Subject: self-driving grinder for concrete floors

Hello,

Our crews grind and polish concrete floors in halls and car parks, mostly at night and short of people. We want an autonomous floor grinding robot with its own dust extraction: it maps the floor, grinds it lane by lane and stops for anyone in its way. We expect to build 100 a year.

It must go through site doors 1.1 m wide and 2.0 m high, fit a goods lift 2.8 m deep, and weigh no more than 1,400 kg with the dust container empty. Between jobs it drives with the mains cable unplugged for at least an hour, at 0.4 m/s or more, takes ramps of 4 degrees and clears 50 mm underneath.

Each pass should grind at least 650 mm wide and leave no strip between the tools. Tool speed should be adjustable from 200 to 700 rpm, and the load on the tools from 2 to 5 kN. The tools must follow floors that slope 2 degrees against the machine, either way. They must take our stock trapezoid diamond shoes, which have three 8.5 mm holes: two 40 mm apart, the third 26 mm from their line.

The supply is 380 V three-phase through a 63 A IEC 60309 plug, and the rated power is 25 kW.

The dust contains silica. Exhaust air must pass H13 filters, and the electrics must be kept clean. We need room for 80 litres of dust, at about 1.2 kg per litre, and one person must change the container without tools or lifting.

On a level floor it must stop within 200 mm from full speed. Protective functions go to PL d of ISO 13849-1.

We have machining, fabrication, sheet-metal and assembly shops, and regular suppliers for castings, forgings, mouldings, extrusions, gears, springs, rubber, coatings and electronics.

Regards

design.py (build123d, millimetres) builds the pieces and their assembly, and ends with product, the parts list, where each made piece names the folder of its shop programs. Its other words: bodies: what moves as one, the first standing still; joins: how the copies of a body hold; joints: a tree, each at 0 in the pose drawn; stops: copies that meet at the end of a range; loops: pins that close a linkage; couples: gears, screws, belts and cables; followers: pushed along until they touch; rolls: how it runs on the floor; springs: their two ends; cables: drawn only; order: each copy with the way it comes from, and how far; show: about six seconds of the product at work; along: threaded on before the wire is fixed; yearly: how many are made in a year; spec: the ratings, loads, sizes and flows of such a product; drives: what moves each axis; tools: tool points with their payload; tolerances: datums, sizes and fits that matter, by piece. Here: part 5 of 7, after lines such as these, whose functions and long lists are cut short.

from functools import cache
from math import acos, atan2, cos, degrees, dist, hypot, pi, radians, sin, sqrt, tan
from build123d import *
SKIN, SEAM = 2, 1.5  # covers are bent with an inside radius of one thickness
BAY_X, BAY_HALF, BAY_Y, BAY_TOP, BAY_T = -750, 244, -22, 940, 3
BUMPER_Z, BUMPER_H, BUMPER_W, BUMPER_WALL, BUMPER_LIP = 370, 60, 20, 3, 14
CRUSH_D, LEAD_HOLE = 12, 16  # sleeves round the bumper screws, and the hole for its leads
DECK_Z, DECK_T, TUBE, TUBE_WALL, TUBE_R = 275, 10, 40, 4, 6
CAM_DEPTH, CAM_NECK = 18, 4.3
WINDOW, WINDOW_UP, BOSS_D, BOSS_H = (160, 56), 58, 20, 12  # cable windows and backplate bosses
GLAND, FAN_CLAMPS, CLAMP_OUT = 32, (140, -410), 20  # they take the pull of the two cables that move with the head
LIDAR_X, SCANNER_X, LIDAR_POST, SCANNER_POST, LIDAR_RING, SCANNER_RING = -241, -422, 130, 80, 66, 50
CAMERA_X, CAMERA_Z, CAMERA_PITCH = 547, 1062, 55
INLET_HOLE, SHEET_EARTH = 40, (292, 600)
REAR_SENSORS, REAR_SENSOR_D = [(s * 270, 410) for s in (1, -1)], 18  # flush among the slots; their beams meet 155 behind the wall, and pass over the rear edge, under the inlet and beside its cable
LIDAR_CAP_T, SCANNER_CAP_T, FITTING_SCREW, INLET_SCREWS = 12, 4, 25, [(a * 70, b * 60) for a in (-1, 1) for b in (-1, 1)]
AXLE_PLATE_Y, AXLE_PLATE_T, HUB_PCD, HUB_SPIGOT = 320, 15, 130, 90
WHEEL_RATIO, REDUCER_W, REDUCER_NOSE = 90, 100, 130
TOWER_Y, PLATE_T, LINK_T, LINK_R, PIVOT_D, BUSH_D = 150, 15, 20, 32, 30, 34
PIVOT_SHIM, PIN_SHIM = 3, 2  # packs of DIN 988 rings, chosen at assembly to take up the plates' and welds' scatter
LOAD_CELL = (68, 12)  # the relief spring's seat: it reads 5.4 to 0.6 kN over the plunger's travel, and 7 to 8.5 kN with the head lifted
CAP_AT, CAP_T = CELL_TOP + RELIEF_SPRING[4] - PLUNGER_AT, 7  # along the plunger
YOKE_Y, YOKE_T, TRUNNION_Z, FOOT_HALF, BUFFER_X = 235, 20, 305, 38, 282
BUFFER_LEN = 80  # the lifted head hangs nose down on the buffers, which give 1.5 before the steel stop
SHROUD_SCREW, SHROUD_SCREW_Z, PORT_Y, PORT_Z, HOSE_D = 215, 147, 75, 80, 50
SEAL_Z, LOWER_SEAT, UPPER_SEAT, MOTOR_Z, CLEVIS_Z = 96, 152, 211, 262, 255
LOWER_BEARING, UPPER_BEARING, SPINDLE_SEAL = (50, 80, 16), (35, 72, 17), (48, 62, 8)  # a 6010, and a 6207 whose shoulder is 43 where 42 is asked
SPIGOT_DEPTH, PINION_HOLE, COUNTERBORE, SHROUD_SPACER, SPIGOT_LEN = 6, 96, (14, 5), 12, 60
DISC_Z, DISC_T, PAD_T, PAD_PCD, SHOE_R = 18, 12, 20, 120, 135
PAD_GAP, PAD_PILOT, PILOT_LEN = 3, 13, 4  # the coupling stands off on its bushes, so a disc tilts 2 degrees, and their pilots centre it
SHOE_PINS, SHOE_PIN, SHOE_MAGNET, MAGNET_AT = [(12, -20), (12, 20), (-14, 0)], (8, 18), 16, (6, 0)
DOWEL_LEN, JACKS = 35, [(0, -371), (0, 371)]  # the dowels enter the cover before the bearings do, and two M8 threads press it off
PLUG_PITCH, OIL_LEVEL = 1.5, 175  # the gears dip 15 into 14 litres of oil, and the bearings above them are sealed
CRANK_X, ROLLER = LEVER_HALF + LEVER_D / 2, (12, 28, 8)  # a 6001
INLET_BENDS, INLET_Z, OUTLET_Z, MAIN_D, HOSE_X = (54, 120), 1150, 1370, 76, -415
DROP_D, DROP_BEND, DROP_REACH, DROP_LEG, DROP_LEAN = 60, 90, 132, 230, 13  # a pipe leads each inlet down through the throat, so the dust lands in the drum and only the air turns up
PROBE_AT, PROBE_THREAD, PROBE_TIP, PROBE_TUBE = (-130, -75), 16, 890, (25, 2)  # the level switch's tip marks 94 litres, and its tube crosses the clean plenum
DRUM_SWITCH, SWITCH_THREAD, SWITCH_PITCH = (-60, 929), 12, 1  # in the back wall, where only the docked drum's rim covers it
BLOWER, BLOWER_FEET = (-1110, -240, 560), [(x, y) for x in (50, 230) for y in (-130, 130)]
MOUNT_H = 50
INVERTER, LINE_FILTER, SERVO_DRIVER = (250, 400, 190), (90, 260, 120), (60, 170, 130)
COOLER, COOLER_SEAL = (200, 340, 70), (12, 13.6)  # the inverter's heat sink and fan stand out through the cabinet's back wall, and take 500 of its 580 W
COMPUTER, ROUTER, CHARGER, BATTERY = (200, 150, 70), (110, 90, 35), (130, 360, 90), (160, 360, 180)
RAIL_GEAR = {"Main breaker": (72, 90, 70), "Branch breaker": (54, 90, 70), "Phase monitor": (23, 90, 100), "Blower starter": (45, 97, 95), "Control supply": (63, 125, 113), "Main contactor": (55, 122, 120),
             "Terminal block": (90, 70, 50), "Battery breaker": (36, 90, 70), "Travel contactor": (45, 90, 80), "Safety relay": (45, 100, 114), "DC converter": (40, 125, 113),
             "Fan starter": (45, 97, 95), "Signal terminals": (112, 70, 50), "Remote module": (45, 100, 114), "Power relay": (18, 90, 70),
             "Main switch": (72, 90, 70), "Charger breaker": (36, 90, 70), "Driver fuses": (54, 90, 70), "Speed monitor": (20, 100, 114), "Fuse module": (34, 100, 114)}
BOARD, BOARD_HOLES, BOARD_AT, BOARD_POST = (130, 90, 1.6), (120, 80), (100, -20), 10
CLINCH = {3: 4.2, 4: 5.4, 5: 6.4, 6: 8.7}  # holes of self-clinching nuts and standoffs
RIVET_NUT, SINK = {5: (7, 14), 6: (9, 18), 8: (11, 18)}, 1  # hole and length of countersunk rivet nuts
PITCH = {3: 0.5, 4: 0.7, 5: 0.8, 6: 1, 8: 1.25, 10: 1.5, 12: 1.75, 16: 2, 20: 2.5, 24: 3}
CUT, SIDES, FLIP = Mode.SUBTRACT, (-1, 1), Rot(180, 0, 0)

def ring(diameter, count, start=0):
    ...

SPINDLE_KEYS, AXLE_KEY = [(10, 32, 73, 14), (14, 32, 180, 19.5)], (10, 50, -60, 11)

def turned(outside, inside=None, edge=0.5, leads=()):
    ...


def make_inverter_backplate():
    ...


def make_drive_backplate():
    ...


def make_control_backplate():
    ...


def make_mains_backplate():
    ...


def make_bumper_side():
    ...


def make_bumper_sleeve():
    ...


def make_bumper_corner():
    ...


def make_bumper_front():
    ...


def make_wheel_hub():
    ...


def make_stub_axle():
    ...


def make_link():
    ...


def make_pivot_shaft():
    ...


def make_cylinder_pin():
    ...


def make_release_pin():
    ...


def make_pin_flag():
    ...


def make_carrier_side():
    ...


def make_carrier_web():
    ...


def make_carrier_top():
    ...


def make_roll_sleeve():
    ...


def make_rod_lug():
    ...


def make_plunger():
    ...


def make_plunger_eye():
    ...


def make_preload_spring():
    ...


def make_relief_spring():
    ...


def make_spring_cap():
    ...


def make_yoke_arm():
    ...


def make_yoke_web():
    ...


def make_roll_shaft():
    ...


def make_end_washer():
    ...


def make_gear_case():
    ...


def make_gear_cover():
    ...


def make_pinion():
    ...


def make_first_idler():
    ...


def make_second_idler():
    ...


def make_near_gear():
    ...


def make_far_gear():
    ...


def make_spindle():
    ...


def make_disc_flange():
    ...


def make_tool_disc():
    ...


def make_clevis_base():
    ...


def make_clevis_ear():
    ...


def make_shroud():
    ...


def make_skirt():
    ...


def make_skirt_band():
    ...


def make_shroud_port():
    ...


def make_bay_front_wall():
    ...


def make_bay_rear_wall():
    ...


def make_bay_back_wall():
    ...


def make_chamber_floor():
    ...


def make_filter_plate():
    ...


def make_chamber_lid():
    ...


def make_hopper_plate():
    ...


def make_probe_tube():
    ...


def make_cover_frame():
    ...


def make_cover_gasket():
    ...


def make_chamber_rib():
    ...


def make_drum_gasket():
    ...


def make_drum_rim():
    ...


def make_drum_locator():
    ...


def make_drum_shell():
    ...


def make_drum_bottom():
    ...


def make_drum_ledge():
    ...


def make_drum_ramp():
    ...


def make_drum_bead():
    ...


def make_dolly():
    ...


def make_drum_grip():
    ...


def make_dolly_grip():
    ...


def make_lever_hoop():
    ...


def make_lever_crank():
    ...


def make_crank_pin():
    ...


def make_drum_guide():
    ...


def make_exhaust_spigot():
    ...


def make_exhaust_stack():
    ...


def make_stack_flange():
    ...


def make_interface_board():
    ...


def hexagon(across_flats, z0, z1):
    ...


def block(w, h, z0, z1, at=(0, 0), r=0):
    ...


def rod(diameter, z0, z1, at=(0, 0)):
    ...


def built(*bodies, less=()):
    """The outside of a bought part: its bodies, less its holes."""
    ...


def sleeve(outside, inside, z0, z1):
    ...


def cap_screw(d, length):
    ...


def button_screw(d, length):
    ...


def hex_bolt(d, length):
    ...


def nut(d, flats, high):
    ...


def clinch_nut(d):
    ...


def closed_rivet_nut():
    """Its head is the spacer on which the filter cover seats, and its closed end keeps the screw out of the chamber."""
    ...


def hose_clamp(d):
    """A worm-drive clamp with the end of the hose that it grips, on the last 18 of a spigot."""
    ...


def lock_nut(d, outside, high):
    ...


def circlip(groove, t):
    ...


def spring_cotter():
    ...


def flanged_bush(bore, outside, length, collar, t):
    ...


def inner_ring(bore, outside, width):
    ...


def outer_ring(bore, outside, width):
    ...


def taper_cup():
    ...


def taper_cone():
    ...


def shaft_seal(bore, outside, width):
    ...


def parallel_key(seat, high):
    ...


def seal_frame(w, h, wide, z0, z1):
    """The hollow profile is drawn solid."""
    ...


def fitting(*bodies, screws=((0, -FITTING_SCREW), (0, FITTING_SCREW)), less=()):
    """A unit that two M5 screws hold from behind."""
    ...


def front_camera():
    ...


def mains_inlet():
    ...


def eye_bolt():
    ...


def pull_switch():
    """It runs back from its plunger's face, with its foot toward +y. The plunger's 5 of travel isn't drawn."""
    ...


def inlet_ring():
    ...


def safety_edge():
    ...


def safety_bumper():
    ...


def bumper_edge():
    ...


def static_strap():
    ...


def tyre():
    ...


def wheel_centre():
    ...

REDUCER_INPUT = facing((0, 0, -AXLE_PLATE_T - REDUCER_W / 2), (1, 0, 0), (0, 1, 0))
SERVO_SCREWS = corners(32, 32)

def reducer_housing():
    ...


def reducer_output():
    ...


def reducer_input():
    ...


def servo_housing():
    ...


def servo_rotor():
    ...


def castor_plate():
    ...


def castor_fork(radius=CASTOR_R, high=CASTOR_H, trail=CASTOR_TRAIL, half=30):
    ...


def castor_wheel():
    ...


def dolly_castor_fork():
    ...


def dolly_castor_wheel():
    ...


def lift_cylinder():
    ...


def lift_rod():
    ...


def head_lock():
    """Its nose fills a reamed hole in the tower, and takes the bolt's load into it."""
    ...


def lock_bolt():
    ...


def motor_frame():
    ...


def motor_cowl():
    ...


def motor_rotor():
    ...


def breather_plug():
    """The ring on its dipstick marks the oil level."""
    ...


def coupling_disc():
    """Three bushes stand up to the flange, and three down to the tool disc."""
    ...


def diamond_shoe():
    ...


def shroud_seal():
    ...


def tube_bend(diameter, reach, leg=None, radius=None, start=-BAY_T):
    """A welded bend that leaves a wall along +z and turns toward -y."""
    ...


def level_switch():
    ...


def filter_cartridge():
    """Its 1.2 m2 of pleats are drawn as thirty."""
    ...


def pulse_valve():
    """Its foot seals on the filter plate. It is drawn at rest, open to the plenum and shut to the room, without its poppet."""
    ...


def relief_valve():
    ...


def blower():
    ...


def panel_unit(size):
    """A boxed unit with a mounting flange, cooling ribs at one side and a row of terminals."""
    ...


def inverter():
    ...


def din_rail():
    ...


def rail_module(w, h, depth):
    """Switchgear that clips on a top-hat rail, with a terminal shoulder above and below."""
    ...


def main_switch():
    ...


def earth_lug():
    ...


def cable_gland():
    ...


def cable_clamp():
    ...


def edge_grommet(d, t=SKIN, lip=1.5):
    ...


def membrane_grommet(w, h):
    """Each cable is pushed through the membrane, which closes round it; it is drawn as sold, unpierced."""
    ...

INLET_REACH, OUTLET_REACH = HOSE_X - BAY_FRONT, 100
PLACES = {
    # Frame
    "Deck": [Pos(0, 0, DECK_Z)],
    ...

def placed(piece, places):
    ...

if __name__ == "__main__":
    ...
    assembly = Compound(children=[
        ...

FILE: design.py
        *placed(fitting(block(80, 86, 0, 14, r=6), rod(74, 14, 22), less=[sleeve(d + 5, d, 20, 22) for d in (14, 30, 46)]), PLACES["Sounder"]),  # Sounder
        *placed(front_camera(), PLACES["Left camera"]),  # Left camera
        *placed(mirror(front_camera(), Plane.YZ), PLACES["Right camera"]),  # Right camera
        *placed(button_screw(5, 10), PLACES["Camera screw"]),  # Camera screw
        *placed(fitting(block(68, 84, 0, 22, r=6)), PLACES["Rear camera"]),  # Rear camera
        *placed(rod(22, 22, 28), PLACES["Rear camera lens"]),  # Rear camera lens
        *placed(mains_inlet(), PLACES["Mains inlet"]),  # Mains inlet
        *placed(inlet_ring(), PLACES["Inlet ring"]),  # Inlet ring
        *placed(edge_grommet(INLET_HOLE), PLACES["Inlet grommet"]),  # Inlet grommet
        *placed(button_screw(5, 10), PLACES["Fitting screw"]),  # Fitting screw
        *placed(block(46, 56, 0, 4, r=3), PLACES["Ultrasonic sensor"]),  # Ultrasonic sensor
        *placed(built(rod(22, 0, 2), rod(REAR_SENSOR_D, -30, 0)), PLACES["Rear sensor"]),  # Rear sensor
        *placed(nut(REAR_SENSOR_D, 24, 4), PLACES["Rear sensor nut"]),  # Rear sensor nut
        *placed(safety_edge(), PLACES["Rear safety edge"]),  # Rear safety edge
        *placed(static_strap(), PLACES["Static strap"]),  # Static strap
        *placed(button_screw(6, 12), PLACES["Strap screw"]),  # Strap screw
        *placed(eye_bolt(), PLACES["Cable eye"]),  # Cable eye
        *placed(pull_switch(), PLACES["Pull switch"]),  # Pull switch
        *placed(cap_screw(8, 20), PLACES["Pull switch screw"]),  # Pull switch screw
        *placed(make_bumper_side(), PLACES["Bumper side"]),  # Bumper side
        *placed(make_bumper_sleeve(), PLACES["Bumper sleeve"]),  # Bumper sleeve
        *placed(edge_grommet(LEAD_HOLE, BUMPER_WALL, 1), PLACES["Bumper grommet"]),  # Bumper grommet
        *placed(make_bumper_corner(), PLACES["Bumper corner"]),  # Bumper corner
        *placed(make_bumper_front(), PLACES["Bumper front"]),  # Bumper front
        *placed(built(block(BUMPER_W, BUMPER_H, -4, 0, r=4), block(BUMPER_W - 2 * BUMPER_WALL, BUMPER_H - 2 * BUMPER_WALL, 0, 14, r=1)), PLACES["Tube plug"]),  # Tube plug
        *placed(safety_bumper(), PLACES["Safety bumper"]),  # Safety bumper
        *placed(bumper_edge(), PLACES["Front safety edge"]),  # Front safety edge
        *placed(button_screw(8, 80), PLACES["Bumper screw"]),  # Bumper screw
        *placed(make_wheel_hub(), PLACES["Wheel hub"]),  # Wheel hub
        *placed(make_stub_axle(), PLACES["Stub axle"]),  # Stub axle
        *placed(taper_cup(), PLACES["Hub bearing cup"]),  # Hub bearing cup
        *placed(taper_cone(), PLACES["Hub bearing cone"]),  # Hub bearing cone
        *placed(shaft_seal(50, 72, 8), PLACES["Hub seal"]),  # Hub seal
        *placed(lock_nut(35, 52, 8), PLACES["Axle lock nut"]),  # Axle lock nut
        *placed(parallel_key(AXLE_KEY, 8), PLACES["Axle key"]),  # Axle key
        *placed(reducer_housing(), PLACES["Wheel reducer"]),  # Wheel reducer
        *placed(reducer_output(), PLACES["Wheel reducer output"]),  # Wheel reducer output
        *placed(reducer_input(), PLACES["Wheel reducer input"]),  # Wheel reducer input
        *placed(servo_housing(), PLACES["Wheel servo"]),  # Wheel servo
        *placed(servo_rotor(), PLACES["Wheel servo rotor"]),  # Wheel servo rotor
        *placed(cap_screw(6, 20), PLACES["Servo screw"]),  # Servo screw
        *placed(cap_screw(10, 45), PLACES["Hub screw"]),  # Hub screw
        *placed(tyre(), PLACES["Drive tyre"]),  # Drive tyre
        *placed(wheel_centre(), PLACES["Wheel centre"]),  # Wheel centre
        *placed(hex_bolt(10, 25), PLACES["Wheel bolt"]),  # Wheel bolt
        *placed(castor_plate(), PLACES["Castor plate"]),  # Castor plate
        *placed(castor_fork(), PLACES["Castor fork"]),  # Castor fork
        *placed(castor_wheel(), PLACES["Castor wheel"]),  # Castor wheel
        *placed(hex_bolt(10, 25), PLACES["Castor bolt"]),  # Castor bolt
        *placed(make_link(), PLACES["Link"]),  # Link
        *placed(flanged_bush(PIVOT_D, BUSH_D, LINK_T, 42, 2), PLACES["Link bush"]),  # Link bush
        *placed(make_pivot_shaft(), PLACES["Pivot shaft"]),  # Pivot shaft
        *placed(sleeve(42, 30.1, 0, PIVOT_SHIM), PLACES["Pivot shim"]),  # Pivot shim
        *placed(circlip(28.6, 1.5), PLACES["Pivot circlip"]),  # Pivot circlip
        *placed(make_carrier_side(), PLACES["Carrier side"]),  # Carrier side
        *placed(make_carrier_web(), PLACES["Carrier web"]),  # Carrier web
        *placed(make_carrier_top(), PLACES["Carrier top"]),  # Carrier top
        *placed(make_rod_lug(), PLACES["Rod lug"]),  # Rod lug
        *placed(make_roll_sleeve(), PLACES["Roll sleeve"]),  # Roll sleeve
        *placed(flanged_bush(50, 55, 35, 66, 2.5), PLACES["Roll bush"]),  # Roll bush
        *placed(make_yoke_arm(), PLACES["Yoke arm"]),  # Yoke arm
        *placed(make_yoke_web(), PLACES["Yoke web"]),  # Yoke web
        *placed(make_roll_shaft(), PLACES["Roll shaft"]),  # Roll shaft
        *placed(sleeve(28, 25.02, -YOKE_T / 2, YOKE_T / 2), PLACES["Trunnion bush"]),  # Trunnion bush
        *placed(built(rod(20, -55, 0), rod(30, -58, -55), rod(8, 0, 14)), PLACES["Buffer post"]),  # Buffer post
        *placed(rod(30, -BUFFER_LEN, -58), PLACES["Pitch buffer"]),  # Pitch buffer
        *placed(make_release_pin(), PLACES["Release pin"]),  # Release pin
        *placed(make_pin_flag(), PLACES["Pin flag"]),  # Pin flag
        *placed(spring_cotter(), PLACES["Spring cotter"]),  # Spring cotter
        *placed(lift_cylinder(), PLACES["Lift cylinder"]),  # Lift cylinder
        *placed(lift_rod(), PLACES["Lift rod"]),  # Lift rod
        *placed(make_cylinder_pin(), PLACES["Cylinder pin"]),  # Cylinder pin
        *placed(sleeve(28, 20.1, 0, PIN_SHIM), PLACES["Pin shim"]),  # Pin shim
        *placed(circlip(19, 1.2), PLACES["Pin circlip"]),  # Pin circlip
        *placed(make_plunger(), PLACES["Plunger"]),  # Plunger
        *placed(make_plunger_eye(), PLACES["Plunger eye"]),  # Plunger eye
        *placed(make_preload_spring(), PLACES["Preload spring"]),  # Preload spring
        *placed(sleeve(34, 30.02, 5, 45), PLACES["Plunger bush"]),  # Plunger bush
        *placed(built(sleeve(LOAD_CELL[0], 31, 0, LOAD_CELL[1]), sleeve(33.9, 31, -4, 0)), PLACES["Load cell"]),  # Load cell
        *placed(make_relief_spring(), PLACES["Relief spring"]),  # Relief spring
        *placed(make_spring_cap(), PLACES["Spring cap"]),  # Spring cap
        *placed(nut(24, 36, 20), PLACES["Plunger nut"]),  # Plunger nut
        *placed(head_lock(), PLACES["Head lock"]),  # Head lock
        *placed(lock_bolt(), PLACES["Lock bolt"]),  # Lock bolt
        *placed(cap_screw(6, 20), PLACES["Lock screw"]),  # Lock screw
        *placed(make_gear_case(), PLACES["Gear case"]),  # Gear case
        *placed(make_gear_cover(), PLACES["Gear cover"]),  # Gear cover
        *placed(cap_screw(8, 20), PLACES["Case screw"]),  # Case screw
        *placed(turned((0, [(8, DOWEL_LEN)]), edge=0.8), PLACES["Case dowel"]),  # Case dowel
        *placed(built(rod(16, -10, 0), less=[hexagon(8, -5, 0)]), PLACES["Oil plug"]),  # Oil plug
        *placed(breather_plug(), PLACES["Breather plug"]),  # Breather plug
        *placed(motor_frame(), PLACES["Grinding motor"]),  # Grinding motor
        *placed(motor_cowl(), PLACES["Motor cowl"]),  # Motor cowl
        *placed(motor_rotor(), PLACES["Motor rotor"]),  # Motor rotor
        *placed(hex_bolt(16, 40), PLACES["Motor bolt"]),  # Motor bolt
        *placed(make_pinion(), PLACES["Pinion"]),  # Pinion
        *placed(make_first_idler(), PLACES["First idler"]),  # First idler
        *placed(make_second_idler(), PLACES["Second idler"]),  # Second idler
        *placed(make_near_gear(), PLACES["Near gear"]),  # Near gear
        *placed(make_far_gear(), PLACES["Far gear"]),  # Far gear
        *placed(make_spindle(), PLACES["Spindle"]),  # Spindle
        *placed(inner_ring(25, 52, 15), PLACES["Idler bearing inner"]),  # Idler bearing inner
        *placed(outer_ring(25, 52, 15), PLACES["Idler bearing outer"]),  # Idler bearing outer
        *placed(inner_ring(*LOWER_BEARING), PLACES["Lower bearing inner"]),  # Lower bearing inner
        *placed(outer_ring(*LOWER_BEARING), PLACES["Lower bearing outer"]),  # Lower bearing outer
        *placed(inner_ring(*UPPER_BEARING), PLACES["Upper bearing inner"]),  # Upper bearing inner
        *placed(outer_ring(*UPPER_BEARING), PLACES["Upper bearing outer"]),  # Upper bearing outer
        *placed(shaft_seal(*SPINDLE_SEAL), PLACES["Spindle seal"]),  # Spindle seal
        *placed(lock_nut(45, 65, 10), PLACES["Spindle lock nut"]),  # Spindle lock nut
        *placed(parallel_key(SPINDLE_KEYS[0], 8), PLACES["Flange key"]),  # Flange key
        *placed(parallel_key(SPINDLE_KEYS[1], 9), PLACES["Gear key"]),  # Gear key

        *placed(make_disc_flange(), PLACES["Disc flange"]),  # Disc flange
        *placed(make_end_washer(), PLACES["End washer"]),  # End washer
        *placed(hex_bolt(16, 35), PLACES["End screw, thread lock"]),  # End screw, thread lock
        *placed(coupling_disc(), PLACES["Coupling disc"]),  # Coupling disc
        *placed(button_screw(10, 25), PLACES["Flange bolt"]),  # Flange bolt
        *placed(make_tool_disc(), PLACES["Tool disc"]),  # Tool disc
        *placed(button_screw(10, 25), PLACES["Disc bolt"]),  # Disc bolt
        *placed(diamond_shoe(), PLACES["Diamond shoe"]),  # Diamond shoe
        *placed(turned((0, [SHOE_PIN]), edge=0.8), PLACES["Shoe pin"]),  # Shoe pin
        *placed(rod(SHOE_MAGNET - 0.06, 0, DISC_T), PLACES["Shoe magnet"]),  # Shoe magnet
        *placed(make_clevis_base(), PLACES["Clevis base"]),  # Clevis base
        *placed(make_clevis_ear(), PLACES["Clevis ear"]),  # Clevis ear
        *placed(cap_screw(10, 35), PLACES["Clevis screw"]),  # Clevis screw
        *placed(make_shroud(), PLACES["Shroud"]),  # Shroud
        *placed(make_shroud_port(), PLACES["Shroud port"]),  # Shroud port
        *placed(shroud_seal(), PLACES["Shroud seal"]),  # Shroud seal
        *placed(sleeve(14, 6.4, -SKIN - SHROUD_SPACER, -SKIN), PLACES["Shroud spacer"]),  # Shroud spacer
        *placed(button_screw(6, 25), PLACES["Shroud screw"]),  # Shroud screw
        *placed(make_skirt(), PLACES["Skirt"]),  # Skirt
        *placed(make_skirt_band(), PLACES["Skirt band"]),  # Skirt band
        *placed(button_screw(5, 10), PLACES["Band screw"]),  # Band screw
        *placed(clinch_nut(5), PLACES["Band nut"]),  # Band nut
        *placed(make_bay_front_wall(), PLACES["Bay front wall"]),  # Bay front wall
        *placed(make_bay_rear_wall(), PLACES["Bay rear wall"]),  # Bay rear wall
        *placed(make_bay_back_wall(), PLACES["Bay back wall"]),  # Bay back wall
        *placed(make_chamber_floor(), PLACES["Chamber floor"]),  # Chamber floor
        *placed(make_filter_plate(), PLACES["Filter plate"]),  # Filter plate
        *placed(make_chamber_lid(), PLACES["Chamber lid"]),  # Chamber lid
        *placed(make_cover_frame(), PLACES["Cover frame"]),  # Cover frame
        *placed(closed_rivet_nut(), PLACES["Cover rivet nut"]),  # Cover rivet nut
        *placed(make_cover_gasket(), PLACES["Cover gasket"]),  # Cover gasket
        *placed(make_chamber_rib(), PLACES["Chamber rib"]),  # Chamber rib
        *placed(make_hopper_plate(), PLACES["Hopper plate"]),  # Hopper plate
        *placed(make_probe_tube(), PLACES["Probe tube"]),  # Probe tube
        *placed(tube_bend(DROP_D, DROP_REACH, DROP_LEG, DROP_BEND, 0), PLACES["Drop pipe"]),  # Drop pipe
        *placed(tube_bend(HOSE_D, INLET_REACH), PLACES["Inlet bend"]),  # Inlet bend
        *placed(tube_bend(MAIN_D, OUTLET_REACH), PLACES["Outlet bend"]),  # Outlet bend
        *placed(hose_clamp(HOSE_D), PLACES["Branch hose clamp"]),  # Branch hose clamp
        *placed(hose_clamp(MAIN_D), PLACES["Main hose clamp"]),  # Main hose clamp
        *placed(filter_cartridge(), PLACES["Filter cartridge"]),  # Filter cartridge
        *placed(cap_screw(6, 12), PLACES["Cartridge screw"]),  # Cartridge screw
        *placed(pulse_valve(), PLACES["Pulse valve"]),  # Pulse valve
        *placed(relief_valve(), PLACES["Relief valve"]),  # Relief valve
        *placed(built(rod(10, -8, 0), hexagon(24, 0, 14), rod(26, 14, 50), less=[rod(3, -8, 6)]), PLACES["Vacuum switch"]),  # Vacuum switch
        *placed(level_switch(), PLACES["Level switch"]),  # Level switch
        *placed(rod(12, 0, 35), PLACES["Drum switch"]),  # Drum switch
        *placed(nut(12, 17, 4), PLACES["Switch nut"]),  # Switch nut
        *placed(cap_screw(6, 16), PLACES["Valve screw"]),  # Valve screw
        *placed(blower(), PLACES["Blower"]),  # Blower
        *placed(built(rod(40, 0, MOUNT_H), rod(10, MOUNT_H, MOUNT_H + 13), less=[rod(10, 0, 14)]), PLACES["Blower mount"]),  # Blower mount
        *placed(hex_bolt(10, 20), PLACES["Mount bolt"]),  # Mount bolt
        *placed(make_exhaust_spigot(), PLACES["Exhaust spigot"]),  # Exhaust spigot
        *placed(make_exhaust_stack(), PLACES["Exhaust stack"]),  # Exhaust stack
        *placed(make_stack_flange(), PLACES["Stack flange"]),  # Stack flange
        *placed(cap_screw(6, 12), PLACES["Stack screw"]),  # Stack screw
        *placed(make_drum_gasket(), PLACES["Drum gasket"]),  # Drum gasket
        *placed(make_drum_shell(), PLACES["Drum shell"]),  # Drum shell
        *placed(make_drum_bottom(), PLACES["Drum bottom"]),  # Drum bottom
        *placed(make_drum_rim(), PLACES["Drum rim"]),  # Drum rim
        *placed(make_drum_ledge(), PLACES["Drum ledge"]),  # Drum ledge
        *placed(make_drum_ramp(), PLACES["Drum ramp"]),  # Drum ramp
        *placed(make_drum_bead(), PLACES["Drum bead"]),  # Drum bead
        *placed(make_drum_grip(), PLACES["Drum grip"]),  # Drum grip
        *placed(make_dolly_grip(), PLACES["Dolly grip"]),  # Dolly grip
        *placed(make_drum_locator(), PLACES["Drum locator"]),  # Drum locator
        *placed(make_dolly(), PLACES["Dolly"]),  # Dolly
        *placed(dolly_castor_fork(), PLACES["Dolly castor"]),  # Dolly castor
        *placed(dolly_castor_wheel(), PLACES["Dolly wheel"]),  # Dolly wheel
        *placed(nut(10, 16, 8.4), PLACES["Dolly nut"]),  # Dolly nut
        *placed(make_drum_guide(), PLACES["Drum guide"]),  # Drum guide
        *placed(button_screw(6, 10), PLACES["Guide screw"]),  # Guide screw
        *placed(clinch_nut(6), PLACES["Guide nut"]),  # Guide nut
        *placed(make_lever_hoop(), PLACES["Lever hoop"]),  # Lever hoop
        *placed(make_lever_crank(), PLACES["Lever crank"]),  # Lever crank
        *placed(make_crank_pin(), PLACES["Crank pin"]),  # Crank pin
        *placed(inner_ring(*ROLLER), PLACES["Roller inner"]),  # Roller inner
        *placed(outer_ring(*ROLLER), PLACES["Roller outer"]),  # Roller outer
        *placed(built(rod(18, 0.5, 8), rod(11.97, -6.5, 0.5), rod(10, -20.5, -6.5), less=[hexagon(6, 3, 8)]), PLACES["Lever pivot"]),  # Lever pivot
        *placed(nut(10, 17, 8), PLACES["Crank nut"]),  # Crank nut
        *placed(make_inverter_backplate(), PLACES["Inverter backplate"]),  # Inverter backplate
        *placed(make_drive_backplate(), PLACES["Drive backplate"]),  # Drive backplate
        *placed(make_control_backplate(), PLACES["Control backplate"]),  # Control backplate
        *placed(make_mains_backplate(), PLACES["Mains backplate"]),  # Mains backplate
        *placed(button_screw(6, 10), PLACES["Backplate screw"]),  # Backplate screw
        *placed(inverter(), PLACES["Inverter"]),  # Inverter
        *placed(seal_frame(*(side + 8 + 2 * COOLER_SEAL[0] for side in COOLER[:2]), COOLER_SEAL[0], 0, COOLER_SEAL[1]), PLACES["Cooler seal"]),  # Cooler seal
        *placed(panel_unit(LINE_FILTER), PLACES["Line filter"]),  # Line filter
        *placed(panel_unit(SERVO_DRIVER), PLACES["Servo driver"]),  # Servo driver
        *placed(panel_unit(COMPUTER), PLACES["Navigation computer"]),  # Navigation computer
        *placed(panel_unit(ROUTER), PLACES["Router"]),  # Router
        *placed(clinch_nut(5), PLACES["Backplate nut"]),  # Backplate nut
        *placed(cap_screw(5, 8), PLACES["Unit screw, thread lock"]),  # Unit screw, thread lock
        *placed(panel_unit(BATTERY), PLACES["Battery"]),  # Battery
        *placed(panel_unit(CHARGER), PLACES["Charger"]),  # Charger
        *placed(cap_screw(5, 8), PLACES["Bay screw"]),  # Bay screw
        *placed(clinch_nut(5), PLACES["Bay nut"]),  # Bay nut
        *placed(din_rail(), PLACES["DIN rail"]),  # DIN rail
        *placed(button_screw(5, 6), PLACES["Rail screw"]),  # Rail screw
        *placed(main_switch(), PLACES["Main switch"]),  # Main switch
        *placed(rail_module(*RAIL_GEAR["Main breaker"]), PLACES["Main breaker"]),  # Main breaker
        *placed(rail_module(*RAIL_GEAR["Branch breaker"]), PLACES["Branch breaker"]),  # Branch breaker
        *placed(rail_module(*RAIL_GEAR["Phase monitor"]), PLACES["Phase monitor"]),  # Phase monitor
        *placed(rail_module(*RAIL_GEAR["Blower starter"]), PLACES["Blower starter"]),  # Blower starter
        *placed(rail_module(*RAIL_GEAR["Fan starter"]), PLACES["Fan starter"]),  # Fan starter
        *placed(rail_module(*RAIL_GEAR["Control supply"]), PLACES["Control supply"]),  # Control supply
        *placed(rail_module(*RAIL_GEAR["Main contactor"]), PLACES["Main contactor"]),  # Main contactor
        *placed(rail_module(*RAIL_GEAR["Terminal block"]), PLACES["Terminal block"]),  # Terminal block
        *placed(rail_module(*RAIL_GEAR["Signal terminals"]), PLACES["Signal terminals"]),  # Signal terminals
        *placed(rail_module(*RAIL_GEAR["Battery breaker"]), PLACES["Battery breaker"]),  # Battery breaker
        *placed(rail_module(*RAIL_GEAR["Charger breaker"]), PLACES["Charger breaker"]),  # Charger breaker
        *placed(rail_module(*RAIL_GEAR["Travel contactor"]), PLACES["Travel contactor"]),  # Travel contactor
        *placed(rail_module(*RAIL_GEAR["Driver fuses"]), PLACES["Driver fuses"]),  # Driver fuses
        *placed(rail_module(*RAIL_GEAR["Safety relay"]), PLACES["Safety relay"]),  # Safety relay
        *placed(rail_module(*RAIL_GEAR["Speed monitor"]), PLACES["Speed monitor"]),  # Speed monitor
        *placed(rail_module(*RAIL_GEAR["Remote module"]), PLACES["Remote module"]),  # Remote module
        *placed(rail_module(*RAIL_GEAR["DC converter"]), PLACES["DC converter"]),  # DC converter
        *placed(rail_module(*RAIL_GEAR["Power relay"]), PLACES["Power relay"]),  # Power relay
        *placed(rail_module(*RAIL_GEAR["Fuse module"]), PLACES["Fuse module"]),  # Fuse module
        *placed(make_interface_board(), PLACES["Interface board"]),  # Interface board
        *placed(sleeve(CLINCH[3], 3, 0, BOARD_POST + SKIN), PLACES["Board standoff"]),  # Board standoff
        *placed(cap_screw(3, 6), PLACES["Board screw"]),  # Board screw
        *placed(membrane_grommet(*WINDOW), PLACES["Window grommet"]),  # Window grommet
        *placed(membrane_grommet(WINDOW[1], WINDOW[1]), PLACES["Round grommet"]),  # Round grommet
        *placed(built(rod(WINDOW[1], 0, SKIN), rod(WINDOW[1] + 6, -1.5, 0)), PLACES["Bay plug"]),  # Bay plug
        *placed(edge_grommet(LEAD_HOLE, BAY_T, 1), PLACES["Wall grommet"]),  # Wall grommet
        *placed(cable_gland(), PLACES["Motor gland"]),  # Motor gland
        *placed(nut(GLAND, 36, 5), PLACES["Gland nut"]),  # Gland nut
        *placed(cable_clamp(), PLACES["Cable clamp"]),  # Cable clamp
        *placed(built(rod(12, 0, 1), rod(6, 0, 14)), PLACES["Earth stud"]),  # Earth stud
        *placed(earth_lug(), PLACES["Earth lug"]),  # Earth lug
        *placed(sleeve(11, 6.4, 2, 2.7), PLACES["Earth washer"]),  # Earth washer
        *placed(nut(6, 10, 5.2), PLACES["Earth nut"]),  # Earth nut
    ])


# ======== Product ========
S235, S355, DC01, C45, CRMO = "mild steel S235", "structural steel S355", "steel DC01", "steel C45", "alloy steel 42CrMo4"
GEAR_STEEL, IRON, INOX, ALLOY = "case-hardening steel 16MnCr5", "cast iron", "stainless steel 304", "aluminium 5052-H32"
WHITE, PALE, GREY, DARK, BLACK, ZINC = "#e2e2e8 paint", "#ebebf0 plastic", "#8c8c8e paint", "#3c3c3e paint", "#0c0c0e paint", "zinc steel"
MOTOR_GREY, SHROUD_GREY, STEEL_GREY = "#4e4e50 paint", "#58585a paint", "stainless steel"


def male(d, at, length, pitch=None):
    return {"male": True, "d": d, "pitch": pitch or PITCH[d], "from": list(at), "to": [at[0], at[1], at[2] + length]}


def female(d, at, length, pitch=None):
    return {**male(d, at, length, pitch), "male": False}


def made(material, finish, **more):
    return {"material": material, "finish": finish, **more}


def bought(name, finish=None, material=None, grams=None, **more):
    return {"bought": name, **({"finish": finish, "material": material, "grams": grams} if finish else {}), **more}


def spot(place):
    return [round(v, 3) for v in place.position]


FITTING_THREADS = [female(5, (0, s * FITTING_SCREW, 0), 11) for s in SIDES]
CAMERA_THREADS = [female(5, (0, s * CAMERA_PITCH / 2, 0), 11) for s in SIDES]
REDUCER_THREADS = [*[female(10, (*p, -AXLE_PLATE_T), -22) for p in ring(HUB_PCD, 4, 45)],
                   *[{**female(6, (0, 0, 0), 1), "from": spot(REDUCER_INPUT * Pos(*p, REDUCER_NOSE)), "to": spot(REDUCER_INPUT * Pos(*p, REDUCER_NOSE - 14))} for p in SERVO_SCREWS]]
PIECES = {
    # Frame
    "Deck": made(S235, WHITE),
    "Castor pad": made(S235, WHITE),
    "Axle plate": made(S355, GREY),
    "Tower": made(S355, GREY),
    "Lift beam": made(S355, GREY),
    "Anchor plate": made(S355, GREY),
    "Plunger guide": made(S355, GREY),
    "Brace": made(S235, GREY),
    "Right sill": made(S235, WHITE),
    "Left front sill": made(S235, WHITE),
    "Left rear sill": made(S235, WHITE),
    "End sill": made(S235, WHITE),
    "Cross sill": made(S235, WHITE),
    "Bay post": made(S235, WHITE),
    "Right post": made(S235, WHITE),
    "Left post": made(S235, WHITE),
    "Middle post": made(S235, WHITE),
    "Side waist rail": made(S235, WHITE),
    "Rear waist rail": made(S235, WHITE),
    "Cabinet rail": made(S235, WHITE),
    "Roof rail": made(S235, WHITE),
    "Front rail": made(S235, WHITE),
    "Rail packer": made(S235, WHITE),
    "Waist plate": made(S235, WHITE),
    "Corner wall": made(DC01, WHITE),
    "Guard strip": made(S235, WHITE),
    "Sill rivet nut": bought("blind rivet nut M8, countersunk, sheet 3-5.5, steel", ZINC, "steel", 6, threads=[female(8, (0, 0, -RIVET_NUT[8][1]), 8)]),
    "Post rivet nut": bought("blind rivet nut M6, countersunk, sheet 3-5.5, steel", ZINC, "steel", 4, threads=[female(6, (0, 0, -RIVET_NUT[6][1]), 6)]),
    "Rail rivet nut": bought("blind rivet nut M5, countersunk, sheet 3-5.5, steel", ZINC, "steel", 2, threads=[female(5, (0, 0, -RIVET_NUT[5][1]), 5)]),
    "Bumper rivet nut": bought("blind rivet nut M8, countersunk, sheet 3-5.5, steel", ZINC, "steel", 6, threads=[female(8, (0, 0, -RIVET_NUT[8][1]), 8)]),
    # Cabinets and doors
    "Inverter cabinet": made(DC01, WHITE),
    "Drive cabinet": made(DC01, WHITE),
    "Control cabinet": made(DC01, WHITE),
    "Mains cabinet": made(DC01, WHITE),
    "Locker": made(DC01, WHITE),
    "Battery bay": made(DC01, WHITE),
    "Charger bay": made(DC01, WHITE),
    "Battery runner": made(S235, WHITE),
    "Plate boss": made(S235, WHITE),
    "Stay boss": made(S235, WHITE),
    "Door stop": made(S235, WHITE),
    "Front rebate": made(S235, WHITE),
    "Control rebate": made(S235, WHITE),
    "Mains rebate": made(S235, WHITE),
    "Inverter door": made(DC01, WHITE),
    "Control door": made(DC01, WHITE),
    "Mains door": made(DC01, WHITE),
    "Locker door": made(DC01, WHITE),
    "Inverter door seal": bought("self-adhesive hollow D-profile seal 10 x 15.5, joined to a frame 580 x 780", "black rubber", "rubber EPDM", 90),
    "Control door seal": bought("self-adhesive hollow D-profile seal 10 x 15.5, joined to a frame 586 x 653", "black rubber", "rubber EPDM", 80),
    "Mains door seal": bought("self-adhesive hollow D-profile seal 10 x 15.5, joined to a frame 441 x 841", "black rubber", "rubber EPDM", 85),
    "Button well": made(DC01, GREY),
    "Switch well": made(DC01, GREY),
    "Hinge socket": bought("weld-on hinge socket 10 x 25, bore 5", WHITE, "mild steel S235", 12),
    "Hinge eye": bought("weld-on hinge eye 10 x 25, bore 5.1", WHITE, "mild steel S235", 12),
    "Hinge pin": bought("grooved hinge pin 5 x 47 with head", ZINC, "steel", 8),
    "Door lock": bought("swing-handle cabinet lock 28 x 115, snap-in", "#a9a9bd plastic", "PA6", 95),
    "Lock cam": bought("lock cam 58 x 20 x 3 with ramp and spindle", ZINC, "steel", 40, threads=[female(5, (0, 0, CAM_DEPTH + CAM_NECK), -14)]),
    "Cam screw": {"bought": "ISO7380 M5x12", "finish": ZINC},
    "Stay lug": made(S235, WHITE),
    "Door stay": made(INOX, STEEL_GREY),
    "Stay screw": bought("shouldered pan head screw DIN 923 M6 x 4, with thread lock", ZINC, "steel", 7, threads=[male(6, (0, 0, 0), -9)]),
    "Junction box": bought("self-adhesive junction box 40 x 90 x 50, 16 terminals, with cable clamps", "grey plastic", "PA6 V0", 90),
    "Status lamp": bought("LED status bar 130 x 22, green, 24 V 1 W, snap-in", "#27e02f plastic", "PC", 30),
    "Filter vent": bought("cabinet exit filter 120 x 120, cut-out 92, snap-in", PALE, "ABS V0", 90),
    "Filter fan": bought("cabinet filter fan 120 x 120, cut-out 92, 24 V 4 W, snap-in", PALE, "ABS V0", 260),
    "Emergency stop button": bought("emergency stop button 22 mm, 40 mm head, twist release, 2 NC", "#d01818 plastic", "PA6", 60, threads=[male(22, (0, 0, -2), -18, 1.5)]),
    "Reset button": bought("industrial push button 22 mm, momentary, blue, 1 NO", "#2468c8 plastic", "PA6", 40, threads=[male(22, (0, 0, -2), -18, 1.5)]),
    "Start button": bought("industrial push button 22 mm, green, 1 NO, lit 24 V", "#1a9a2a plastic", "PA6", 40, threads=[male(22, (0, 0, -2), -18, 1.5)]),
    "Selector switch": bought("selector switch 22 mm, 2 positions, 2 NO", "black plastic", "PA6", 45, threads=[male(22, (0, 0, -2), -18, 1.5)]),
    "Main switch handle": bought("door-coupling rotary handle 64 x 64 for a 22 mm hole and a 6 mm shaft, takes a padlock at off", "#3a3a3e plastic", "PA6", 90, threads=[male(22, (0, 0, -2), -18, 1.5)]),
    "Button nut": bought("fixing ring M22 x 1.5", "grey plastic", "PA6", 4, threads=[female(22, (0, 0, 0), 6, 1.5)]),
    # Covers
    "Right cheek": made(DC01, WHITE),
    "Left cheek": made(DC01, WHITE),
    "Right rear sheet": made(DC01, WHITE),
    "Left rear sheet": made(DC01, WHITE),
    "Rear sheet": made(DC01, WHITE),
    "Stack guard": made(DC01, WHITE),
    "Hood": made(DC01, WHITE),
    "Hood box": made(DC01, WHITE),
    "Roof": made(DC01, WHITE),
    "Nose": made(DC01, WHITE),
    "Nose strip": made(S235, WHITE),
    "Tall hatch": made(DC01, WHITE),
    "Tall hatch frame": made(S235, GREY),
    "Hatch gasket": made("foam", "black rubber"),
    "Low hatch": made(DC01, WHITE),
    "Low hatch frame": made(S235, GREY),
    "Blower hatch": made(DC01, WHITE),
    "Blower hatch frame": made(S235, GREY),
    "Side hatch": made(DC01, WHITE),
    "Side hatch frame": made(S235, GREY),
    "Rear hatch": made(DC01, WHITE),
    "Rear hatch frame": made(S235, GREY),
    "Filter cover": made(DC01, WHITE),
    "Top flap": made(DC01, WHITE),
    "Flap magnet": bought("self-adhesive block magnet 16 x 40 x 20, 40 N", PALE, "ferrite magnet between steel poles", 25),
    "Recessed handle": bought("recessed handle 130 x 80", PALE, "ABS", 55),
    "Handle screw": {"bought": "ISO7380 M4x8", "finish": "blackened steel"},
    "Handle nut": bought("CLINCH M4"),
    "Hatch screw": {"bought": "ISO7380 M5x8", "finish": "blackened steel"},
    "Sill screw": {"bought": "ISO7380 M8x20", "finish": "blackened steel"},
    "Post screw": {"bought": "ISO7380 M6x20", "finish": "blackened steel"},
    "Tab screw": {"bought": "ISO7380 M5x12", "finish": "blackened steel"},
    "Rear screw": {"bought": "ISO7380 M5x16", "finish": ZINC},
    "Roof rail screw": {"bought": "ISO7380 M5x16", "finish": "blackened steel"},
    "Guard screw": {"bought": "ISO7380 M5x8", "finish": "blackened steel"},
    "Hood screw": {"bought": "ISO7380 M5x8", "finish": "blackened steel"},
    "Roof screw": {"bought": "ISO7380 M5x8", "finish": "blackened steel"},
    "Nose screw": {"bought": "ISO7380 M5x8", "finish": "blackened steel"},
    "Hood nut": bought("CLINCH M5"),
    "Roof nut": bought("CLINCH M5"),
    "Filter cover screw": {"bought": "ISO7380 M6x20", "finish": "blackened steel"},
    # Sensors, lamps and inlet
    "Lidar": bought("3D lidar, 32 lines, 24 V 12 W, Ethernet", "#b9b9c6 paint", "aluminium", 1100, threads=FITTING_THREADS),
    "Scanner base": bought("2D lidar, 30 m, 24 V 4 W, Ethernet", "#c4c4c8 paint", "aluminium", 220, threads=FITTING_THREADS),
    "Scanner window": bought("2D lidar, 30 m, 24 V 4 W, Ethernet", "black plastic", "PC", 60),
    "Lidar post": bought("hexagon standoff M5 x 130, male-female", "stainless steel", "stainless steel 303", 55, threads=[male(5, (0, 0, 0), -6), female(5, (0, 0, LIDAR_POST), -14)]),
    "Lidar cap": made(ALLOY, WHITE),
    "Lidar cap screw": {"bought": "ISO7380 M5x20", "finish": ZINC},
    "Scanner post": bought("hexagon standoff M5 x 80, male-female", "stainless steel", "stainless steel 303", 35, threads=[male(5, (0, 0, 0), -6), female(5, (0, 0, SCANNER_POST), -14)]),
    "Scanner cap": made(ALLOY, WHITE),
    "Scanner cap screw": {"bought": "ISO7380 M5x12", "finish": ZINC},
    "Lidar plate": made(ALLOY, WHITE),
    "Scanner plate": made(ALLOY, WHITE),
    "Sensor plate screw": {"bought": "ISO7380 M5x12", "finish": "blackened steel"},
    "Sensor plate nut": bought("CLINCH M5"),
    "Sensor screw": {"bought": "ISO7380 M5x16", "finish": ZINC},
    "Puck antenna": bought("puck antenna 74 x 11, 4G and Wi-Fi, M12 stud", "#3a3a44 plastic", "ASA", 90, threads=[male(12, (0, 0, 0), -12, 1)]),
    "Rod antenna": bought("rod antenna 100 mm, 2.4 GHz, M12 stud", "black plastic", "ASA", 40, threads=[male(12, (0, 0, 0), -12, 1)]),
    "Antenna nut": bought("panel nut M12 x 1", "nickel", "brass", 4, threads=[female(12, (0, 0, 0), 4, 1)]),
    "Roof plug": bought("hole plug 60, snap-in", "grey plastic", "PA6", 10),
    "Sounder": bought("voice sounder 80 x 86, 24 V 5 W", "#97979f plastic", "ABS", 180, threads=FITTING_THREADS),
    "Left camera": bought("camera with work lamp, 24 V 6 W, left bracket", "black plastic", "aluminium", 350, threads=CAMERA_THREADS),
    "Right camera": bought("camera with work lamp, 24 V 6 W, right bracket", "black plastic", "aluminium", 350, threads=CAMERA_THREADS),
    "Camera screw": {"bought": "ISO7380 M5x10", "finish": "blackened steel"},
    "Rear camera": bought("rear camera 68 x 84, 24 V 2 W", "black plastic", "ABS", 120, threads=FITTING_THREADS),
    "Rear camera lens": bought("rear camera 68 x 84, 24 V 2 W", PALE, "glass", 8),
    "Mains inlet": bought("wall inlet IEC 60309, 63 A 400 V, 3P+N+PE, IP67", PALE, "PA6 V0", 1500, threads=[female(5, (*p, 0), 11) for p in INLET_SCREWS]),
    "Inlet ring": bought("wall inlet IEC 60309, 63 A 400 V, 3P+N+PE, IP67", "#c0392b plastic", "PA6 V0", 70),
    "Inlet grommet": bought("rubber grommet 40", "black rubber", "rubber EPDM", 5),
    "Fitting screw": {"bought": "ISO7380 M5x10", "finish": ZINC},
    "Ultrasonic sensor": bought("self-adhesive ultrasonic safety sensor 46 x 56, 24 V, two switching outputs, field to 2 m", "#77777c plastic", "ABS", 25),
    "Rear sensor": bought("flush ultrasonic safety sensor M18 x 1, 24 V, two switching outputs, beam 120 x 60 degrees, field to 2 m", PALE, "PBT", 25, threads=[male(REAR_SENSOR_D, (0, 0, 0), -30, 1)]),
    "Rear sensor nut": bought("panel nut M18 x 1", "nickel", "brass", 6, threads=[female(REAR_SENSOR_D, (0, 0, 0), 4, 1)]),
    "Rear safety edge": bought("self-adhesive safety contact edge 30 x 30, 8k2, mitred U", "#2c2c2e rubber", "rubber EPDM", 970),
    "Static strap": bought("antistatic earthing strap 36 x 3", "#dcdcec rubber", "rubber", 60),
    "Strap screw": {"bought": "ISO7380 M6x12", "finish": ZINC},
    "Cable eye": bought("eye bolt DIN 580 M10", ZINC, "steel", 110, threads=[male(10, (0, 0, 0), -17)]),
    "Pull switch": bought("safety pull switch, plunger tapped M10, trips at 400 N, bears 6 kN, 2 NC, IP67", "#55555a paint", "zinc alloy", 520, threads=[female(10, (0, 0, 0), -20)]),
    "Pull switch screw": {"bought": "ISO4762 M8x20", "finish": ZINC},
    # Bumper
    "Bumper side": made(S235, WHITE),
    "Bumper sleeve": made(S235, WHITE),
    "Bumper grommet": bought("rubber grommet 16", "black rubber", "rubber EPDM", 1),
    "Bumper corner": made(S235, WHITE),
    "Bumper front": made(S235, WHITE),
    "Tube plug": bought("ribbed tube plug 60 x 20", "black plastic", "LDPE", 8),
    "Safety bumper": bought("foam safety bumper 60 high, 50 and 20 deep, with contact lip, 8k2, mitred U, self-adhesive", "#e2e2e8 rubber", "foam", 1400),
    "Front safety edge": bought("foam safety bumper 60 high, 50 and 20 deep, with contact lip, 8k2, mitred U, self-adhesive", "#2c2c2e rubber", "rubber EPDM", 900),
    "Bumper screw": {"bought": "ISO7380 M8x80", "finish": ZINC},
    # Travel
    "Wheel hub": made(C45, "blackened steel"),
    "Stub axle": made(CRMO, "ground steel", threads=[male(35, (0, 0, -15), 11, 1.5)]),
    "Hub bearing cup": bought("taper roller bearing 32008, 40 x 68 x 19", "ground steel", "bearing steel 100Cr6", 89),
    "Hub bearing cone": bought("taper roller bearing 32008, 40 x 68 x 19", "ground steel", "bearing steel 100Cr6", 181),
    "Hub seal": bought("rotary shaft seal 50 x 72 x 8, type AS, nbr", "black rubber", "rubber NBR", 37),
    "Axle lock nut": bought("bearing lock nut KM7, M35 x 1.5, self-locking", "blackened steel", "steel", 70, threads=[female(35, (0, 0, 0), 8, 1.5)]),
    "Axle key": bought("round-ended feather key 10 x 8 x 50", "ground steel", "steel C45", 30),
    "Wheel reducer": bought("right-angle planetary gearbox 130, reducer 90:1, 400 N m, hollow shaft 32", "#b4b4b8 paint", "aluminium and steel", 6500, threads=REDUCER_THREADS),
    "Wheel reducer output": bought("right-angle planetary gearbox 130, reducer 90:1, 400 N m, hollow shaft 32", "ground steel", "steel", 2500),
    "Wheel reducer input": bought("right-angle planetary gearbox 130, reducer 90:1, 400 N m, hollow shaft 32", "ground steel", "steel", 600),
    "Wheel servo": bought("servo motor 80, 48 V 750 W, 2.4 N m, 3000 rpm, with sin/cos safety encoder and spring brake 2 N m", BLACK, "aluminium and steel", 2700),
    "Wheel servo rotor": bought("servo motor 80, 48 V 750 W, 2.4 N m, 3000 rpm, with sin/cos safety encoder and spring brake 2 N m", "ground steel", "steel", 1100),
    "Servo screw": {"bought": "ISO4762 M6x20", "finish": ZINC},
    "Hub screw": {"bought": "ISO4762 M10x45", "finish": ZINC},
    "Drive tyre": bought("solid rubber drive wheel 310 x 105, 800 kg, six holes on 85", "#4a4a48 rubber", "rubber NR", 7800),
    "Wheel centre": bought("solid rubber drive wheel 310 x 105, 800 kg, six holes on 85", "#9c9ca0 paint", "steel", 1600),
    "Wheel bolt": {"bought": "ISO4017 M10x25", "finish": ZINC},
    "Castor plate": bought("heavy swivel castor with brake, 200 x 50 nylon, plate 140 x 110, 500 kg", ZINC, "steel", 1100),
    "Castor fork": bought("heavy swivel castor with brake, 200 x 50 nylon, plate 140 x 110, 500 kg", ZINC, "steel", 2000),
    "Castor wheel": bought("heavy swivel castor with brake, 200 x 50 nylon, plate 140 x 110, 500 kg", "#d9d9ea plastic", "PA6", 1300),
    "Castor bolt": {"bought": "ISO4017 M10x25", "finish": ZINC},
    # Lift
    "Link": made(S355, DARK),
    "Link bush": bought("flanged bronze plain bush 30 x 34 x 22, graphite plugged", "bronze", "bronze", 45),
    "Pivot shaft": made(C45, ZINC),
    "Pivot shim": bought("shim rings DIN 988 30 x 42, pack of 3 mm in steps of 0.5", "ground steel", "steel", 16),
    "Pivot circlip": bought("external circlip 30 x 1.5", "blackened steel", "spring steel", 3, flexible=True),
    "Carrier side": made(S355, DARK),
    "Carrier web": made(S355, DARK),
    "Carrier top": made(S355, GREY),
    "Rod lug": made(S355, GREY),
    "Roll sleeve": made(S355, DARK),
    "Roll bush": bought("flanged bronze plain bush 50 x 55 x 37.5, graphite plugged", "bronze", "bronze", 150),
    "Yoke arm": made(S355, GREY),
    "Yoke web": made(S355, GREY),
    "Roll shaft": made(S355, "ground steel"),
    "Trunnion bush": bought("wrapped plain bush 25 x 28 x 20, PTFE lined", "bronze", "bronze", 20),
    "Buffer post": bought("stop post 30 x 80 with bonded rubber buffer, M8 stud", "#8a8a8a paint", "steel", 155, threads=[male(8, (0, 0, 0), 14)]),
    "Pitch buffer": bought("stop post 30 x 80 with bonded rubber buffer, M8 stud", "#5a5a5a rubber", "rubber NR", 18),
    "Release pin": made(S355, ZINC),
    "Pin flag": made(S355, ZINC),
    "Spring cotter": bought("spring cotter clip 4 mm for a 25 mm pin", ZINC, "spring steel", 17, flexible=True),
    "Lift cylinder": bought("electric servo cylinder 80, ball screw, 10 kN, stroke 125, 48 V 400 W, with brake, encoder and limit switches", DARK, "aluminium and steel", 9000),
    "Lift rod": bought("electric servo cylinder 80, ball screw, 10 kN, stroke 125, 48 V 400 W, with brake, encoder and limit switches", "#9aa58f paint", "steel", 3000),
    "Cylinder pin": made(CRMO, ZINC),
    "Pin shim": bought("shim rings DIN 988 20 x 28, pack of 2 mm in steps of 0.5", "ground steel", "steel", 5),
    "Pin circlip": bought("external circlip 20 x 1.2", "blackened steel", "spring steel", 1.3, flexible=True),
    "Plunger": made(S355, ZINC, threads=[male(24, (0, 0, CAP_AT + 4), 30, 2)]),
    "Plunger eye": made(S355, ZINC),
    "Preload spring": made("spring steel", "blue paint"),
    "Plunger bush": bought("wrapped plain bush 30 x 34 x 40, PTFE lined", "bronze", "bronze", 60),
    "Load cell": bought("ring load cell 68 x 31 x 12, 20 kN, with centring spigot, 24 V, output 0 to 10 V", "stainless steel", "stainless steel 420", 240),
    "Relief spring": made("spring steel", "blue paint"),
    "Spring cap": made(C45, ZINC),
    "Plunger nut": bought("self-locking nut M24 x 2", ZINC, "steel", 110, threads=[female(24, (0, 0, 0), 20, 2)]),
    "Head lock": bought("spring-applied shot bolt 20, throw 24, 25 kN in shear, drawn back by a solenoid 24 V 15 W of 40 N, with two position contacts", "blackened steel", "steel", 1600),
    "Lock bolt": bought("spring-applied shot bolt 20, throw 24, 25 kN in shear, drawn back by a solenoid 24 V 15 W of 40 N, with two position contacts", "ground steel", "steel", 270),
    "Lock screw": {"bought": "ISO4762 M6x20", "finish": ZINC},
    # Grinding head
    "Gear case": made(IRON, BLACK),
    "Gear cover": made(IRON, BLACK),
    "Case screw": {"bought": "ISO4762 M8x20", "finish": "blackened steel"},
    "Case dowel": {"bought": "ISO2338 8x35", "finish": "blackened steel"},
    "Oil plug": bought("taper screw plug DIN 906 M16 x 1.5, with thread sealant", "blackened steel", "steel", 12, threads=[male(16, (0, 0, 0), -10, PLUG_PITCH)]),
    "Breather plug": bought("breather filler plug M16 x 1.5 taper, with sintered filter and dipstick", "blackened steel", "steel", 55, threads=[male(16, (0, 0, 0), -12, PLUG_PITCH)]),
    "Grinding motor": bought("inverter-duty induction motor IEC 160L B5, 18.5 kW, 1470 rpm, 120 N m, 380 V 36 A, with forced fan and thermistor", MOTOR_GREY, "cast iron", 92000),
    "Motor cowl": bought("inverter-duty induction motor IEC 160L B5, 18.5 kW, 1470 rpm, 120 N m, 380 V 36 A, with forced fan and thermistor", MOTOR_GREY, "steel", 7000),
    "Motor rotor": bought("inverter-duty induction motor IEC 160L B5, 18.5 kW, 1470 rpm, 120 N m, 380 V 36 A, with forced fan and thermistor", "ground steel", "steel", 36000, threads=[female(16, (0, 0, MOTOR_Z - 110), 36)]),
    "Motor bolt": {"bought": "ISO4017 M16x40", "finish": ZINC},
    "Pinion": made(GEAR_STEEL, "ground steel"),
    "First idler": made(GEAR_STEEL, "ground steel"),
    "Second idler": made(GEAR_STEEL, "ground steel"),
    "Near gear": made(GEAR_STEEL, "ground steel"),
    "Far gear": made(GEAR_STEEL, "ground steel"),
    "Spindle": made(CRMO, "ground steel", threads=[male(45, (0, 0, 202), 9, 1.5)]),
    "Idler bearing inner": bought("sealed ball bearing 6205-2RS, 25 x 52 x 15, greased for life", "ground steel", "bearing steel 100Cr6", 40),
    "Idler bearing outer": bought("sealed ball bearing 6205-2RS, 25 x 52 x 15, greased for life", "ground steel", "bearing steel 100Cr6", 90),
    "Lower bearing inner": bought("ball bearing 6010, 50 x 80 x 16", "ground steel", "bearing steel 100Cr6", 90),
    "Lower bearing outer": bought("ball bearing 6010, 50 x 80 x 16", "ground steel", "bearing steel 100Cr6", 170),
    "Upper bearing inner": bought("sealed ball bearing 6207-2RS, 35 x 72 x 17, greased for life", "ground steel", "bearing steel 100Cr6", 90),
    "Upper bearing outer": bought("sealed ball bearing 6207-2RS, 35 x 72 x 17, greased for life", "ground steel", "bearing steel 100Cr6", 200),
    "Spindle seal": bought("rotary shaft seal 48 x 62 x 8, type AS, nbr", "black rubber", "rubber NBR", 22),
    "Spindle lock nut": bought("bearing lock nut KM9, M45 x 1.5, self-locking", "blackened steel", "steel", 120, threads=[female(45, (0, 0, 0), 10, 1.5)]),
    "Flange key": bought("round-ended feather key 10 x 8 x 32", "ground steel", "steel C45", 19),
    "Gear key": bought("round-ended feather key 14 x 9 x 32", "ground steel", "steel C45", 29),
    "Disc flange": made(C45, ZINC),
    "End washer": made(C45, ZINC),
    "End screw, thread lock": {"bought": "ISO4017 M16x35", "finish": ZINC},
    "Coupling disc": bought("flexible coupling disc 160 x 20, six raised steel bushes M10 with pilots 12.7 on 120, 300 N m", "#222222 paint", "steel bushes in cord-reinforced elastomer", 650,
                            threads=[female(10, (*p, z), PAD_T + PILOT_LEN - PAD_GAP) for turn, z in ((0, PAD_GAP), (60, -PILOT_LEN)) for p in ring(PAD_PCD, 3, turn)]),
    "Flange bolt": {"bought": "ISO7380 M10x25", "finish": ZINC},
    "Tool disc": made(S355, ZINC),
    "Disc bolt": {"bought": "ISO7380 M10x25", "finish": ZINC},
    "Diamond shoe": bought("trapezoid diamond grinding shoe, two segments, 30 grit, three holes 8.5 for magnetic plates", "#2c8c7c paint", "steel", 230),
    "Shoe pin": bought("ISO2338 8x18"),
    "Shoe magnet": bought("deep pot magnet 16 x 12, samarium cobalt, 100 N, 200 C", "nickel", "steel", 18),
    "Clevis base": made(S355, GREY),
    "Clevis ear": made(S355, GREY),
    "Clevis screw": {"bought": "ISO4762 M10x35", "finish": ZINC},
    "Shroud": made(DC01, SHROUD_GREY),
    "Shroud port": made(S235, SHROUD_GREY),
    "Shroud seal": bought("self-adhesive foam seal strip 20 x 16", "black rubber", "foam", 90),
    "Shroud spacer": bought("spacer sleeve 14 x 6.4 x 12", ZINC, "steel", 12),
    "Shroud screw": {"bought": "ISO7380 M6x25", "finish": "blackened steel"},
    "Skirt": made("rubber NR", "#2a2a2a rubber"),
    "Skirt band": made(ALLOY, WHITE),
    "Band screw": {"bought": "ISO7380 M5x10", "finish": WHITE},
    "Band nut": bought("CLINCH M5"),
    # Dust system
    "Bay front wall": made(S235, WHITE),
    "Bay rear wall": made(S235, WHITE),
    "Bay back wall": made(S235, WHITE),
    "Chamber floor": made(S235, WHITE),
    "Filter plate": made(S235, WHITE),
    "Chamber lid": made(S235, WHITE),
    "Cover frame": made(S235, WHITE),
    "Cover rivet nut": bought("closed-end blind rivet nut M6, flat head 13 x 2, sheet 3-5.5, steel", ZINC, "steel", 7, threads=[female(6, (0, 0, -7), -12)]),
    "Cover gasket": made("foam", "black rubber"),
    "Chamber rib": made(S235, WHITE),
    "Hopper plate": made(S235, WHITE),
    "Probe tube": made(S235, WHITE),
    "Drop pipe": bought("welding tube bend 60 x 2, 90 degrees, with long legs", WHITE, "mild steel S235", 890),
    "Inlet bend": bought("welding tube bend 50 x 2, 90 degrees", WHITE, "mild steel S235", 480),
    "Outlet bend": bought("welding tube bend 76 x 2, 90 degrees", WHITE, "mild steel S235", 750),
    "Branch hose clamp": bought("worm-drive hose clip 50-70, band 12", ZINC, "steel", 28),
    "Main hose clamp": bought("worm-drive hose clip 70-90, band 12", ZINC, "steel", 35),
    "Filter cartridge": bought("pleated polyester filter cartridge 140 x 300, 1.2 m2, PTFE membrane H13, antistatic, with gasket", PALE, "polyester and steel", 1100),
    "Cartridge screw": {"bought": "ISO4762 M6x12", "finish": ZINC},
    "Pulse valve": bought("3/2-way reverse-air filter cleaning valve DN70, with foot and flange gaskets, solenoid 24 V 18 W", "aluminium", "aluminium", 1700),
    "Relief valve": bought("vacuum relief valve DN50, set to 22 kPa, with flange gasket", "aluminium", "aluminium", 900),
    "Vacuum switch": bought("vacuum switch M10, two set points, at 3 and 15 kPa, 24 V, with sealing ring", "brass", "brass", 90, threads=[male(10, (0, 0, 0), -8)]),
    "Level switch": bought("capacitive level switch for powders M16 x 1.5, rod 12 x 550 with active tip, 24 V, with sealing ring", "stainless steel", "stainless steel 304", 420, threads=[male(PROBE_THREAD, (0, 0, 0), -12, PLUG_PITCH)]),
    "Drum switch": bought("inductive proximity switch M12 x 1 x 35, flush, range 4, 24 V", "nickel", "brass", 25, threads=[male(SWITCH_THREAD, (0, 0, 0), 35, SWITCH_PITCH)]),
    "Switch nut": bought("panel nut M12 x 1", "nickel", "brass", 4, threads=[female(SWITCH_THREAD, (0, 0, 0), 4, SWITCH_PITCH)]),
    "Valve screw": {"bought": "ISO4762 M6x16", "finish": ZINC},
    "Blower": bought("side channel blower 3 kW, 380 V 6 A, 2850 rpm, 420 m3/h, 26 kPa, with thermal switch", "#8f9498 paint", "aluminium", 38000, threads=[female(10, (*p, DECK_Z + MOUNT_H - BLOWER[2]), 14) for p in BLOWER_FEET]),
    "Blower mount": bought("vibration mount 40 x 50, M10 stud and socket", "#222222 paint", "steel ends on elastomer", 110, threads=[male(10, (0, 0, MOUNT_H), 13), female(10, (0, 0, 0), 14)]),
    "Mount bolt": {"bought": "ISO4017 M10x20", "finish": ZINC},
    "Exhaust spigot": made(S235, WHITE),
    "Exhaust stack": made(INOX, STEEL_GREY),
    "Stack flange": made(INOX, STEEL_GREY),
    "Stack screw": {"bought": "ISO4762 M6x12", "finish": ZINC},
    "Drum gasket": made("foam", "black rubber"),
    "Drum shell": made(INOX, STEEL_GREY),
    "Drum bottom": made(INOX, STEEL_GREY),
    "Drum rim": made(INOX, STEEL_GREY),
    "Drum ledge": made(INOX, STEEL_GREY),
    "Drum ramp": made(INOX, STEEL_GREY),

    "Drum bead": made(INOX, STEEL_GREY),
    "Drum grip": made(INOX, STEEL_GREY),
    "Dolly grip": made(INOX, STEEL_GREY),
    "Drum locator": made(S235, WHITE),
    "Dolly": made(INOX, STEEL_GREY),
    "Dolly castor": bought("stem castor 60 x 24, M10, 60 kg", "#55555a paint", "steel", 140, threads=[male(10, (0, 0, 0), 15)]),
    "Dolly wheel": bought("stem castor 60 x 24, M10, 60 kg", "black plastic", "PA6", 70),
    "Dolly nut": bought("ISO4032 M10"),
    "Drum guide": made(S235, GREY),
    "Guide screw": {"bought": "ISO7380 M6x10", "finish": ZINC},
    "Guide nut": bought("CLINCH M6"),
    "Lever hoop": made(S235, BLACK),
    "Lever crank": made(S235, BLACK),
    "Crank pin": made(S235, BLACK),
    "Roller inner": bought("sealed ball bearing 6001-2RS, 12 x 28 x 8, greased for life", "ground steel", "bearing steel 100Cr6", 7),
    "Roller outer": bought("sealed ball bearing 6001-2RS, 12 x 28 x 8, greased for life", "ground steel", "bearing steel 100Cr6", 15),
    "Lever pivot": bought("shoulder screw 12 x 7, M10 x 14, with thread lock", "blackened steel", "steel", 29, threads=[male(10, (0, 0, -6.5), -14)]),
    "Crank nut": bought("hexagon weld nut DIN 929 M10", BLACK, "mild steel S235", 10, threads=[female(10, (0, 0, 0), 8)]),
    # Electrics
    "Inverter backplate": made("galvanised steel DX51D", ZINC),
    "Drive backplate": made("galvanised steel DX51D", ZINC),
    "Control backplate": made("galvanised steel DX51D", ZINC),
    "Mains backplate": made("galvanised steel DX51D", ZINC),
    "Backplate screw": {"bought": "ISO7380 M6x10", "finish": ZINC},
    "Inverter": bought("frequency inverter 380 V, 22 kW, 45 A, RS485, safe torque off, thermistor input, with push-through heat sink and fan IP55", "#3c4046 plastic", "aluminium", 15000),
    "Cooler seal": bought("self-adhesive hollow D-profile seal 12 x 13.6, joined to a frame 232 x 372", "black rubber", "rubber EPDM", 40),
    "Line filter": bought("three-phase EMC filter 400 V 75 A", "aluminium", "aluminium", 3600),
